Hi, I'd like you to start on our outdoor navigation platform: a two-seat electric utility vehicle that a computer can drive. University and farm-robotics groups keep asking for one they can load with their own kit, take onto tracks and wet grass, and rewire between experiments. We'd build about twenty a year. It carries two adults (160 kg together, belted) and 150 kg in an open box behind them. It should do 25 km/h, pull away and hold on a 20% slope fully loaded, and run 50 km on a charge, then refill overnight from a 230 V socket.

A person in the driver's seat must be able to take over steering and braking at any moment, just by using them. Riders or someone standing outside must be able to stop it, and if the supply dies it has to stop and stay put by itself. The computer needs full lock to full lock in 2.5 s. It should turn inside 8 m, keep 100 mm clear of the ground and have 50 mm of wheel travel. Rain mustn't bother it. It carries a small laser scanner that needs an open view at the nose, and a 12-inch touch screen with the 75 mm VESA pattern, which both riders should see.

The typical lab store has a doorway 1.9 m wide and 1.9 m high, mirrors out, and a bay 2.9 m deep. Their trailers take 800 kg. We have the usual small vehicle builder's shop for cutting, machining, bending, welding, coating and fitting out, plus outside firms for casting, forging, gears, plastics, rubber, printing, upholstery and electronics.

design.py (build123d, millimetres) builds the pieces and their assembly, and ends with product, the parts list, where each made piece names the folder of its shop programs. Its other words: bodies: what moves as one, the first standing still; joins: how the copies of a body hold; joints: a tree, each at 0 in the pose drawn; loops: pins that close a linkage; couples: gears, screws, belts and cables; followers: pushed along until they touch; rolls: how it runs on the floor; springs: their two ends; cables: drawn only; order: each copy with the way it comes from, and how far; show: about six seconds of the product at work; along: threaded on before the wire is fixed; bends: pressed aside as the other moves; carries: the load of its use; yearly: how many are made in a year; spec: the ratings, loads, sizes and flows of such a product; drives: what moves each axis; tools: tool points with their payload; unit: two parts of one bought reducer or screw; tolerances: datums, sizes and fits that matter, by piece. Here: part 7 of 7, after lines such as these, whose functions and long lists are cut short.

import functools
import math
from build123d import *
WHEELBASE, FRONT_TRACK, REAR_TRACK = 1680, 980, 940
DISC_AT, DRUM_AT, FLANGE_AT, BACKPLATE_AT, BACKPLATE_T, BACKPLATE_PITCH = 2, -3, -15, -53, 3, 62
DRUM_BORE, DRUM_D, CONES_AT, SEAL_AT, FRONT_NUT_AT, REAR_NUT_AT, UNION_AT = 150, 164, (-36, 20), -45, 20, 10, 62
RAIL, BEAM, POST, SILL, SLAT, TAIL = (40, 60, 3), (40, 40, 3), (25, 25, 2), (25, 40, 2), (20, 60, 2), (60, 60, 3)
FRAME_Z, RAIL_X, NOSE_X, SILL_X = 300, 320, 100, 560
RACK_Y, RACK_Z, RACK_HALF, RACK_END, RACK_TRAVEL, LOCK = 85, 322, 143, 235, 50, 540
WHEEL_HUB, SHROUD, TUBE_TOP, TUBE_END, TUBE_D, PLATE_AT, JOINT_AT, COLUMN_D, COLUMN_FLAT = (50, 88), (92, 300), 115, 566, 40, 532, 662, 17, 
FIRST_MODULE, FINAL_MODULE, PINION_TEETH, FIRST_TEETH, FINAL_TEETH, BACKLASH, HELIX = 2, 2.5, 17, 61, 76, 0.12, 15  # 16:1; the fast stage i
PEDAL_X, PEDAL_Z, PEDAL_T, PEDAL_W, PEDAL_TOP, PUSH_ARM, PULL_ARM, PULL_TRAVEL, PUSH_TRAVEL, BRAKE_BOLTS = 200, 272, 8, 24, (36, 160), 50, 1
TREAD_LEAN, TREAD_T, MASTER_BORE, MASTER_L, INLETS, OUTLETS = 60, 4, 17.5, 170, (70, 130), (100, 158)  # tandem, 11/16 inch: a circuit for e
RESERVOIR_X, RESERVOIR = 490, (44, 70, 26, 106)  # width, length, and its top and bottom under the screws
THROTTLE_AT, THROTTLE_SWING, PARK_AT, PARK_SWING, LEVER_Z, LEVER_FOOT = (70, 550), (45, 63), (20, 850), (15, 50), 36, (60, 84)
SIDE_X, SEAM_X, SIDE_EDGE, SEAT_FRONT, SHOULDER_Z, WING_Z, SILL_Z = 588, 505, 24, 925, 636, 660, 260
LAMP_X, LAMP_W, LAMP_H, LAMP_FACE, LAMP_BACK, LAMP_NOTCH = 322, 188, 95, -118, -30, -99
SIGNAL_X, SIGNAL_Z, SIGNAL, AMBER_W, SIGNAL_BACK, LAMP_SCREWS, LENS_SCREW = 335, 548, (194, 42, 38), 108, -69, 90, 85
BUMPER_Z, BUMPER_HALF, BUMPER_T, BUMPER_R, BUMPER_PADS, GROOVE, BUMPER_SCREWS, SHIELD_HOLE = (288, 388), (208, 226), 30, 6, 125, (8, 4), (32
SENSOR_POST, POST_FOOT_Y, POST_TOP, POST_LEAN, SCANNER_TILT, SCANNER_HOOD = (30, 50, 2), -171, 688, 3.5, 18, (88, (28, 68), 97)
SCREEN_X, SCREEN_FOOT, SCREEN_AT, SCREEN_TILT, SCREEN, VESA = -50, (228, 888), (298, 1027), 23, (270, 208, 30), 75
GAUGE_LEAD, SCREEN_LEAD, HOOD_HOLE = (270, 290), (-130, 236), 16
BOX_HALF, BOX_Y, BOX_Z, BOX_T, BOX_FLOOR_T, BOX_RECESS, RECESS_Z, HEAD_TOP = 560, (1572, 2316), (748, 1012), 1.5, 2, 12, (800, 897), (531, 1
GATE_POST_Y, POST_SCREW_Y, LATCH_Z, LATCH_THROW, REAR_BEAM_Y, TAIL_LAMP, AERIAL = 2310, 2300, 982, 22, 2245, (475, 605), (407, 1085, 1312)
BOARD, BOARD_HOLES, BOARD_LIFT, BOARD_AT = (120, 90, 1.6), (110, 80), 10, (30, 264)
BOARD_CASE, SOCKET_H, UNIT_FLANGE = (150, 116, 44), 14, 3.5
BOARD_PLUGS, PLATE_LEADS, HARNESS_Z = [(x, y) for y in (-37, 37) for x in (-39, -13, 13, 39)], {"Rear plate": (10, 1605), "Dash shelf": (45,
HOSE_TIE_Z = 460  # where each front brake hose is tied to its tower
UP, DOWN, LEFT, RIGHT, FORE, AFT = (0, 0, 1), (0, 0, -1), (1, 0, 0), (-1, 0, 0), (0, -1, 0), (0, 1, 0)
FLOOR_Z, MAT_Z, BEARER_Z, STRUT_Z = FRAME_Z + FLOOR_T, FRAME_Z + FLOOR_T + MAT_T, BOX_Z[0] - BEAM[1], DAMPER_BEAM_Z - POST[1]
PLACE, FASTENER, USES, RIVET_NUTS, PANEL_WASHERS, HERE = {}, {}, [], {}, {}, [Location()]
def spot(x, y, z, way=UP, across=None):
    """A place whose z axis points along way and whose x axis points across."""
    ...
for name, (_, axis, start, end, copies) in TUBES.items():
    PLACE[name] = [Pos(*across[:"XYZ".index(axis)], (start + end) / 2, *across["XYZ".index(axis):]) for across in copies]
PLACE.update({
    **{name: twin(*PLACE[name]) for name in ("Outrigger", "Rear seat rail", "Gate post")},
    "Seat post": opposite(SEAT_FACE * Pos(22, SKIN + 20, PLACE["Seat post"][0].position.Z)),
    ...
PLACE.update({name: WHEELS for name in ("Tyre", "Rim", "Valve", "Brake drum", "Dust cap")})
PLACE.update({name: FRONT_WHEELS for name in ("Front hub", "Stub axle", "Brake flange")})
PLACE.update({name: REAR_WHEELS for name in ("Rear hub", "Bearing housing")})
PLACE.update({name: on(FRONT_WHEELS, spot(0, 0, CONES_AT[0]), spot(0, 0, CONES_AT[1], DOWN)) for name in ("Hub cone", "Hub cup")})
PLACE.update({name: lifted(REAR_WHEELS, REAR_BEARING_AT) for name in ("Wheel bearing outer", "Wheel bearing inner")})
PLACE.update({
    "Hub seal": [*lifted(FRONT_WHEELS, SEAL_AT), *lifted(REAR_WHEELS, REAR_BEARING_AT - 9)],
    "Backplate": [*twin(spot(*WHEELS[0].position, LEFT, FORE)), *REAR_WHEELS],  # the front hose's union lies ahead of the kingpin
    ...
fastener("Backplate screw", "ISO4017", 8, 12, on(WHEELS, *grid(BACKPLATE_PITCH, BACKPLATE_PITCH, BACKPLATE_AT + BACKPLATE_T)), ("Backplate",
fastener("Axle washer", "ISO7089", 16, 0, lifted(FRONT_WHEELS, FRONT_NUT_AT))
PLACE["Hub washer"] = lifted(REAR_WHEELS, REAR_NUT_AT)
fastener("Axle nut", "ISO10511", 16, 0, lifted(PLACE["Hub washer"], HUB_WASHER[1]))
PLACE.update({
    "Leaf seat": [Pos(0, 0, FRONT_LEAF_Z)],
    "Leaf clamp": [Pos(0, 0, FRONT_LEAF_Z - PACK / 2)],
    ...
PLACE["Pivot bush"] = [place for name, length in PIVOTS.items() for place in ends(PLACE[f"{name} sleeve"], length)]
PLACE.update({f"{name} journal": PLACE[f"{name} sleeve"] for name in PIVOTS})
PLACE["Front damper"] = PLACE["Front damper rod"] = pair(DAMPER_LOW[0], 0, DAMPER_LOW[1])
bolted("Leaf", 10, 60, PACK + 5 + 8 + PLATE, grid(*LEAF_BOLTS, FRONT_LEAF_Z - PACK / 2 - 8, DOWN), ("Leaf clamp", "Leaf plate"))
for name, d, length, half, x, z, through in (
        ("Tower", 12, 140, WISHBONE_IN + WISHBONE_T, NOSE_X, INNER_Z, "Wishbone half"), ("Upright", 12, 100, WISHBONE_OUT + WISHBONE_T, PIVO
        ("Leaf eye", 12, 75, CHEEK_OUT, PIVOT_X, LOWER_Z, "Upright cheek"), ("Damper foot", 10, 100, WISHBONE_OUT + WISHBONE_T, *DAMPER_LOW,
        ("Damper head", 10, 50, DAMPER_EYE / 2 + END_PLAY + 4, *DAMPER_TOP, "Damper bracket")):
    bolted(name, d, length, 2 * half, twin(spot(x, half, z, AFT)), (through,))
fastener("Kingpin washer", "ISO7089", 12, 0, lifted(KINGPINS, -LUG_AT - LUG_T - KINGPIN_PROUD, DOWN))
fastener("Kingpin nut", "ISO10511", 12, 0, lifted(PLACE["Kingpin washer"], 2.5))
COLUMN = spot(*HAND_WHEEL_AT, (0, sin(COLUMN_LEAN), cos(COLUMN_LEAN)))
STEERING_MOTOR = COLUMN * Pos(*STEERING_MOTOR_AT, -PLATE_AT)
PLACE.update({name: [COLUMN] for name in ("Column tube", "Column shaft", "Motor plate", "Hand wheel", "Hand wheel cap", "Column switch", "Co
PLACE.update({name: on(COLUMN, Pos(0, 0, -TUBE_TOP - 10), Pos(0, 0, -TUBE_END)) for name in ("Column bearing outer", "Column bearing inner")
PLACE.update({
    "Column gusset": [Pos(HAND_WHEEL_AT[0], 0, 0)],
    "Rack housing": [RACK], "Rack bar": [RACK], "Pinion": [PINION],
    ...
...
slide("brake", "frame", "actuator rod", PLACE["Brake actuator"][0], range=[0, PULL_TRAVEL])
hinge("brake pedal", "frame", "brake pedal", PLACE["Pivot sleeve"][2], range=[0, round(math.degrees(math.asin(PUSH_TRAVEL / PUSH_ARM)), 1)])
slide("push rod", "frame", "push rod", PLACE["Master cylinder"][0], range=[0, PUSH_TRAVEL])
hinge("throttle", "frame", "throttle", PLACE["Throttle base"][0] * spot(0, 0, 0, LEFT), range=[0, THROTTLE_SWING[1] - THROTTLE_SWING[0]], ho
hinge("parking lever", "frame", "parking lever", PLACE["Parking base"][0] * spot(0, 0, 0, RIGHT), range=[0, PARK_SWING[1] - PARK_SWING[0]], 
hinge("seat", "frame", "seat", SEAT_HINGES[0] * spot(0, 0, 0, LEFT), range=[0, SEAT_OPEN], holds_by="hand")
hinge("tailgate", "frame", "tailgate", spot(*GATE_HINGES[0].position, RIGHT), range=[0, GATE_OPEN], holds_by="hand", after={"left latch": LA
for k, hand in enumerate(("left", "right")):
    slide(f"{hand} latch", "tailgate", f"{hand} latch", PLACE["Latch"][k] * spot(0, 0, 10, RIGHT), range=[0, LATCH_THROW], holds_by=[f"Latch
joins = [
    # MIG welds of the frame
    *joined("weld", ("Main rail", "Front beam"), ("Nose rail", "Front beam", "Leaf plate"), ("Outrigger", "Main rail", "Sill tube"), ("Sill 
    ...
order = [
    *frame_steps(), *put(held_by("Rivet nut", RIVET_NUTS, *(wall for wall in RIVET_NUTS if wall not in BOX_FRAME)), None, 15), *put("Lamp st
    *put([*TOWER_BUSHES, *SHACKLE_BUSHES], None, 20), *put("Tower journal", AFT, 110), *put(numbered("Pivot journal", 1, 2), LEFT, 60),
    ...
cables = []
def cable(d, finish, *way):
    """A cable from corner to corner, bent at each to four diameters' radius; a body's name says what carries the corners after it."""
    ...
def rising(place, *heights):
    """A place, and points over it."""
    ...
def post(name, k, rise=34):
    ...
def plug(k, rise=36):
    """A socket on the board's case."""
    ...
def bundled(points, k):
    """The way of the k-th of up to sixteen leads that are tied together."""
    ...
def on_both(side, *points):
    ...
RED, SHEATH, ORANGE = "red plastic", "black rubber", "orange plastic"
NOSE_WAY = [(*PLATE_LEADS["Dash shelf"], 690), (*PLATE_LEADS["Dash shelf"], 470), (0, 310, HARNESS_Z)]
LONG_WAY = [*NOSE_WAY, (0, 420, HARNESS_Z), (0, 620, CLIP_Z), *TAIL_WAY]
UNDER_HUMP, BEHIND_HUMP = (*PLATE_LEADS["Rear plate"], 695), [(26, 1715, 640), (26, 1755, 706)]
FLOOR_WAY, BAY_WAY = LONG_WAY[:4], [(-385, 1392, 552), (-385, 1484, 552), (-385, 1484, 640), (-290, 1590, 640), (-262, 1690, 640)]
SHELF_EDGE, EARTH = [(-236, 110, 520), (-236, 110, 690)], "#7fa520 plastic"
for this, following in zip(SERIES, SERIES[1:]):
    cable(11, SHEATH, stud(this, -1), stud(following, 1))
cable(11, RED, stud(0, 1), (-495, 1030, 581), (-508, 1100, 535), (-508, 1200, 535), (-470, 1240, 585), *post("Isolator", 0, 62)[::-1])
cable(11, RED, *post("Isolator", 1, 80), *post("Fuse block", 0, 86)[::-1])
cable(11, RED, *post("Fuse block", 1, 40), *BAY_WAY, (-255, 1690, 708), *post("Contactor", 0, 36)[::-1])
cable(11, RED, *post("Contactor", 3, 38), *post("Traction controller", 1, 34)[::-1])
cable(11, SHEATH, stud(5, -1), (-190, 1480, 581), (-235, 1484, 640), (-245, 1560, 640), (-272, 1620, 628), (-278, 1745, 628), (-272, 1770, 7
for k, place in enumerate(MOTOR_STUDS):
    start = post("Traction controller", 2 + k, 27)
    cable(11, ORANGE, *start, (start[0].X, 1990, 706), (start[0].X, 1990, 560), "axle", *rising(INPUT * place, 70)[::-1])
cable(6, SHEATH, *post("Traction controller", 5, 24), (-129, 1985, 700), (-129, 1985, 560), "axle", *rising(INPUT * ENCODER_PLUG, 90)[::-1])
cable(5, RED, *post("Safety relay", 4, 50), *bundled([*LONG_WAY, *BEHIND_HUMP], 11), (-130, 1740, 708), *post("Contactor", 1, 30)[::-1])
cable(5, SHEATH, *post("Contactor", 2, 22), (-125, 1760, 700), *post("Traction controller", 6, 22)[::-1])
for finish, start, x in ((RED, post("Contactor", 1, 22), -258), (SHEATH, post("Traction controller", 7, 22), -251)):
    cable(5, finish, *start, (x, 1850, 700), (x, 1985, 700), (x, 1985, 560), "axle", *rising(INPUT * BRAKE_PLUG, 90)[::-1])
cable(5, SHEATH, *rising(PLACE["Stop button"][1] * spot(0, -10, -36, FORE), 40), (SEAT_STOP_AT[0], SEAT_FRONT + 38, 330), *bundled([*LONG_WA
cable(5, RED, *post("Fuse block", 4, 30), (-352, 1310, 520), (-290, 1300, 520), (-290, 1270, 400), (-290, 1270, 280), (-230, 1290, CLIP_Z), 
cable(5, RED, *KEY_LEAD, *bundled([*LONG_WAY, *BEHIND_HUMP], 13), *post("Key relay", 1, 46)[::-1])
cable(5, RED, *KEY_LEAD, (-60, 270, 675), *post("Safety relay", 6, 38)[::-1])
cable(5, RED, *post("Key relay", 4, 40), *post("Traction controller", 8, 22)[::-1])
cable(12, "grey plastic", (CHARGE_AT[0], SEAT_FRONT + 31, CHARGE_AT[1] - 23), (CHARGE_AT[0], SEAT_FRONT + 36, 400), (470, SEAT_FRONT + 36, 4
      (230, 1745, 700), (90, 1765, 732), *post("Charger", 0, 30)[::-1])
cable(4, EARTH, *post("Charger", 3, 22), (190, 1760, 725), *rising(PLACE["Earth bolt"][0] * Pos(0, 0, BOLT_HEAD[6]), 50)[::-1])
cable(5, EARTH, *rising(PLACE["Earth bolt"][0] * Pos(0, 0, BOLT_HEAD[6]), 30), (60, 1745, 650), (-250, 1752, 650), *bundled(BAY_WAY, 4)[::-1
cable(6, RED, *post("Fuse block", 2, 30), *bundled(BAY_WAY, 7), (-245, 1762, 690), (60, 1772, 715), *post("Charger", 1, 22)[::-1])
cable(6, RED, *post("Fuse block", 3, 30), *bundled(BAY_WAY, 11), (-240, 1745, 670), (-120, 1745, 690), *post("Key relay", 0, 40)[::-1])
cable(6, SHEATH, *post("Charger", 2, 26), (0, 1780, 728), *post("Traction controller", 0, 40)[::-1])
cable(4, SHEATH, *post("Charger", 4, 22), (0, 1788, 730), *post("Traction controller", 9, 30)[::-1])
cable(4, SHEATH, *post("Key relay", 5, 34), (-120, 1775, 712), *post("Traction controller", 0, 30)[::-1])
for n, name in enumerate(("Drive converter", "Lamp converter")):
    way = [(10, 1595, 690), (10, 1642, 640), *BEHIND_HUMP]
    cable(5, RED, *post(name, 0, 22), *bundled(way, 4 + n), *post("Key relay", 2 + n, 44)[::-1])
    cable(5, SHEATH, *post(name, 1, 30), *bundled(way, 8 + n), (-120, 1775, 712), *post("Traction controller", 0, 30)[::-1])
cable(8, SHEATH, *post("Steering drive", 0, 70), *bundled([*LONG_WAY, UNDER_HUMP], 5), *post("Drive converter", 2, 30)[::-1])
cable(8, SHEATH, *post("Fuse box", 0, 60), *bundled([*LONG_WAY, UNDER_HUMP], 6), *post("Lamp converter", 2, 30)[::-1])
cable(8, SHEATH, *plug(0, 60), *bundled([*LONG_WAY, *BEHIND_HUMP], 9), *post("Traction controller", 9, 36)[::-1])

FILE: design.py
cable(5, SHEATH, *post("Computer", 7, 50), *bundled([*LONG_WAY, *BEHIND_HUMP], 12), *post("Traction controller", 9, 24)[::-1])
cable(5, SHEATH, *post("Computer", 0, 50), *bundled(LONG_WAY, 7), (40, 1690, 645), (250, 1690, 680), (250, 1690, 732), (250, BOX_Y[0] - 10, 732), (250, BOX_Y[0] - 10, 900), (AERIAL[0], BOX_Y[0] - 12, AERIAL[1] - 60), (AERIAL[0], BOX_Y[0] - 12, AERIAL[1] - 10))
# Steering, brake and controls
for at in BOARD_PLUGS:
    cable(4, SHEATH, (PLACE["Interface board"][0] * Pos(*at, BOARD[2])).position, (PLACE["Board case"][0] * Pos(*at, BOARD_CASE[2] - 9)).position)
cable(8, SHEATH, *post("Steering drive", 1, 90), (-60, 160, 740), *rising(STEERING_MOTOR * spot(-196, -6, 38, RIGHT), 45)[::-1])
cable(7, SHEATH, *post("Steering drive", 2, 60), *bundled(FLOOR_WAY, 10), (110, 700, 190), *rising(PLACE["Brake actuator"][0] * spot(-22, 0, 238, RIGHT), 55)[::-1])
cable(5, SHEATH, *post("Steering drive", 3, 50), *post("Computer", 5, 30)[::-1])
cable(5, SHEATH, *post("Steering drive", 4, 80), *post("Safety relay", 3, 45)[::-1])
cable(5, SHEATH, *post("Safety relay", 2, 30), *plug(4, 44)[::-1])
cable(5, SHEATH, *post("Computer", 4, 40), *plug(1, 40)[::-1])
cable(5, SHEATH, *post("Lamp box", 2, 70), *plug(3, 44)[::-1])
for k, end in enumerate((post("Computer", 3, 24), post("Safety relay", 0, 30), plug(3, 30), post("Lamp box", 0, 50))):
    cable(5, RED, *post("Fuse box", 1 + k, 50 + 5 * k), *end[::-1])
for name, end in (("Stop button", post("Safety relay", 1, 36)), ("Key switch", plug(6, 30)), ("Direction switch", plug(6, 40))):
    cable(5, SHEATH, *rising(PLACE[name][0] * spot(0, 0, -44, DOWN), 24), *end[::-1])
cable(5, SHEATH, (THROTTLE_AT[0], THROTTLE_AT[1] + 32, MAT_Z + 20), *((THROTTLE_AT[0], THROTTLE_AT[1] + LEVER_FOOT[1] / 2 + 22, z) for z in (MAT_Z + 20, HARNESS_Z)), *bundled(FLOOR_WAY, 3)[::-1], *plug(2)[::-1])
cable(5, SHEATH, *rising(PLACE["Master cylinder"][0] * spot(-15, 0, 40, RIGHT), 50), *bundled(FLOOR_WAY, 2)[::-1], *plug(5, 44)[::-1])
cable(5, SHEATH, *rising(PLACE["Gauge"][0] * spot(0, 0, -40, DOWN), 28), (GAUGE_LEAD[0], GAUGE_LEAD[1] + 3, 836), (GAUGE_LEAD[0], 170, 800), (90, 180, 720), *plug(7, 40)[::-1])
for d, x, end in ((7, -3, post("Lamp box", 1, 60)), (4, 3, post("Computer", 6, 36))):
    cable(d, SHEATH, *((COLUMN * Pos(*p) * Pos(x, 0, 0)).position for p in ((0, -28, -TUBE_TOP - 26), (0, -38, -200), (0, -38, -SHROUD[1] - 30), (14, -28, -380), (14, -28, -455))), (338 + x, 300, 720), (338 + x, 110, 690), *end[::-1])
# Scanner, screen and horn
for d, x, end in ((6, -3, post("Computer", 1, 56)), (4, 3, post("Fuse box", 5, 80))):
    cable(d, SHEATH, *(Vector(p) + Vector(x, 0, 0) for p in (*rising(TILT * Pos(0, SCANNER_HOOD[1][1] - 16, SCANNER_HOOD[2] + 18), 24), (-68, -146, 832), (-68, -146, 700), (-28, -150, 610),
          (SHIELD_HOLE[0], -150, SHIELD_HOLE[1] + 14), (SHIELD_HOLE[0], -70, SHIELD_HOLE[1] - 8), (-140, -40, 508), (-140, 80, 508), *SHELF_EDGE)), *end[::-1])
cable(7, SHEATH, *rising(SCREEN_FACE * spot(SCREEN_LEAD[0] - SCREEN_X, SCREEN[1] / 2 + 12, 2, AFT), 33), *((PLACE["Hood grommet"][0] * Pos(0, 0, z)).position for z in (45, -50)), *post("Computer", 2, 70)[::-1])
cable(5, SHEATH, *rising(PLACE["Horn"][0] * Pos(0, 70, 30), 40), *bundled(SHELF_EDGE, 5), *post("Lamp box", 3, 66)[::-1])
for k, (hand, side) in enumerate((("left", 1), ("right", -1))):
    # Lamps and limit switch
    cable(6, SHEATH, *rising(PLACE["Headlamp"][k] * spot(0, 0, LAMP_FACE - LAMP_BACK, DOWN), 60), (side * 230, 40, 665), *post("Lamp box", 5 - k, 50)[::-1])
    cable(5, SHEATH, *on_both(side, *(((LAMP_X + SIGNAL_X) / 2, y, z) for y, z in ((SIGNAL_BACK, SIGNAL_Z - 4), (-38, SIGNAL_Z - 4), (-38, 490), (48, 490), (48, 650)))), *post("Lamp box", 7 - k, 44)[::-1])
    cable(5, SHEATH, *post("Lamp box", 9 - k, 60), *bundled(LONG_WAY, 4 + 4 * k), *on_both(side, (20, 1662, 640), (284, 1662, 624), (284, 2226, 624)), *rising(PLACE["Tail lamp"][k] * spot(-36, 0, 11, RIGHT), 50)[::-1])
    cable(4, SHEATH, *rising(PLACE["Limit switch"][k] * Pos(0, 0, 42), 60), *bundled(NOSE_WAY[:2], 1 - k)[::-1], *plug(5, 34)[::-1])
    # Feed hoses that fall all the way, a brake circuit for each axle, and the parking brake
    x = PEDAL_X + 24 + 12 * k
    cable(9, SHEATH, *rising(PLACE["Reservoir"][0] * spot(10 * side, RESERVOIR[3] + 12, RESERVOIR[1] / 2, AFT), 36), (482, SEAT_FRONT + 16, 385 - 12 * k), (x, SEAT_FRONT + 16, 345 - 12 * k), (x, SEAT_FRONT + 38, 312), (x, SEAT_FRONT + 38, 245),
          (x, 700, 245), *rising(PLACE["Master cylinder"][0] * spot(7, -22, INLETS[1 - k], LEFT), 17 + 12 * k)[::-1])
    front, rear = (rising(PLACE["Master cylinder"][0] * spot(-20, 0, z, RIGHT), 30) for z in OUTLETS)
    unions = [rising(plate * spot(UNION_AT, 0, BACKPLATE_AT - 7, DOWN), 30)[::-1] for plate in PLACE["Backplate"][k::2]]
    tied = [(side * out, -BEAM[1] / 2 - 3, HOSE_TIE_Z) for out in (0, NOSE_X + 50)]  # beyond the tower, a loop leaves slack for full lock and droop
    cable(5, SHEATH, *front, (30, 560, HARNESS_Z - 20), (-30, 500, HARNESS_Z - 20), (-30, 420, HARNESS_Z), (-30, 310, HARNESS_Z), (-20, 160, 400), *tied, *on_both(side, (270, -80, 495), (280, -95, 370)),
          f"{hand} knuckle", *on_both(side, (365, -90, 270)), *unions[0])
    cable(5, SHEATH, *rear, (130, 860, HARNESS_Z - 14), *on_both(side, (150, 1000, HARNESS_Z - 14), (205, 1535, HARNESS_Z + 10), (205, 1545, 330)), "axle", *on_both(side, (215, 1640, 335), (365, 1632, 335)), *unions[1])
    x, y = PARK_AT[0] + 3.2 * side, PARK_AT[1] - LEVER_FOOT[1] / 2 - 22
    cable(5, SHEATH, (x, PARK_AT[1] - 32, MAT_Z + 20), (x, y, MAT_Z + 20), (x, y, HARNESS_Z - 12), *on_both(side, (210, 1100, HARNESS_Z), (215, 1520, HARNESS_Z - 15)), "axle", *on_both(side, (330, 1635, 182), (REAR_TRACK / 2 + BACKPLATE_AT, 1645, 182)))

product = {
    "name": "Drive-by-wire two-seat utility vehicle", "yearly": 20, "pieces": pieces, "bodies": bodies, "joins": joins, "joints": joints, "loops": loops,
    "couples": [
        {"follows": "steering rotor", "drive": "steering", "between": ["Motor pulley-1", "Column pulley-1"], "belt": "Steering belt-1"},
        {"follows": "rack", "drive": "pinion", "ratio": -RACK_TRAVEL / LOCK, "between": ["Rack bar-1", "Pinion-1"], "unit": True},
        {"follows": "countershaft", "drive": "traction", "ratio": -FINAL_TEETH / PINION_TEETH, "between": ["Countershaft-1", "Final wheel-1"]},
        {"follows": "input shaft", "drive": "countershaft", "ratio": -FIRST_TEETH / PINION_TEETH, "between": ["Input shaft-1", "First wheel-1"]},
        {"follows": "rotor", "drive": "input shaft", "ratio": 1, "between": ["Motor rotor-1", "Input shaft-1"]},
        *({"follows": f"{hand} rear wheel", "drive": "traction", "ratio": 1, "between": [f"Side gear-{k + 1}", "Differential-1"], "unit": True} for k, hand in enumerate(("left", "right"))),
    ],
    "followers": [{"joint": "brake pedal", "between": ["Brake pedal-1", "Pull pin-1"], "toward": -1}, {"joint": "push rod", "between": ["Push rod-1", "Push pin-1"], "toward": -1}],
    "bends": [[f"Bump stop-{k}", f"Spring plate-{k}"] for k in (1, 2)],
    "springs": [{"copy": "Return spring-1", "from": ["push rod", point(PLACE["Return spring"][0])], "to": ["frame", point(PLACE["Return spring"][0] * Pos(0, 0, 68))]}],
    "rolls": {"along": list(FORE), "wheels": [[f"{hand} {end} wheel", f"Tyre-{2 * i + k + 1}"] for i, end in enumerate(("front", "rear")) for k, hand in enumerate(("left", "right"))], "driven_by": "left rear wheel"},  # both rear wheels drive
    "drives": [
        {"joint": "traction", "by": ["Motor stator-1", "Motor rotor-1"], "rated": 130, "peak": 700, "speed": 2170, "brake": True},
        {"joint": "steering", "by": ["Steering motor-1", "Steering motor shaft-1"], "rated": 20, "peak": 40, "speed": 600},
        {"joint": "brake", "by": ["Brake actuator-1", "Actuator rod-1"], "rated": 600, "peak": 800, "speed": 60},
    ],
    "tools": [{"on": "Box floor-1", "at": [0, sum(BOX_Y) / 2, BOX_Z[0] + BOX_FLOOR_T], "payload_kg": 150}],
    "carries": [{"on": ["Box floor-1"], "newtons": 1500}, {"on": ["Seat board-1"], "newtons": 1600}],
    "cables": cables, "order": order,
    "tolerances": {"together": [["Gear case", "Gear cover"]]},  # a matched pair: the dowels' holes are reamed through both, with the seats held in line on mandrels
    "show": [{"move": {"traction": 360}, "seconds": 1.5}, {"move": {"steering": 400, "traction": 540}, "seconds": 1.2}, {"move": {"steering": -400, "traction": 720, "left suspension": 6, "rear suspension": 4}, "seconds": 1.5},
             {"move": {"steering": 0, "traction": 800, "left suspension": 0, "rear suspension": 0, "brake": PULL_TRAVEL}, "seconds": 1.3}, {"move": {"brake": 0}, "light": True, "seconds": 0.7}],
    "spec": {"grams": 690000, "size": [None, 2660, 1720], "volts": 48, "watts": 3300},
}
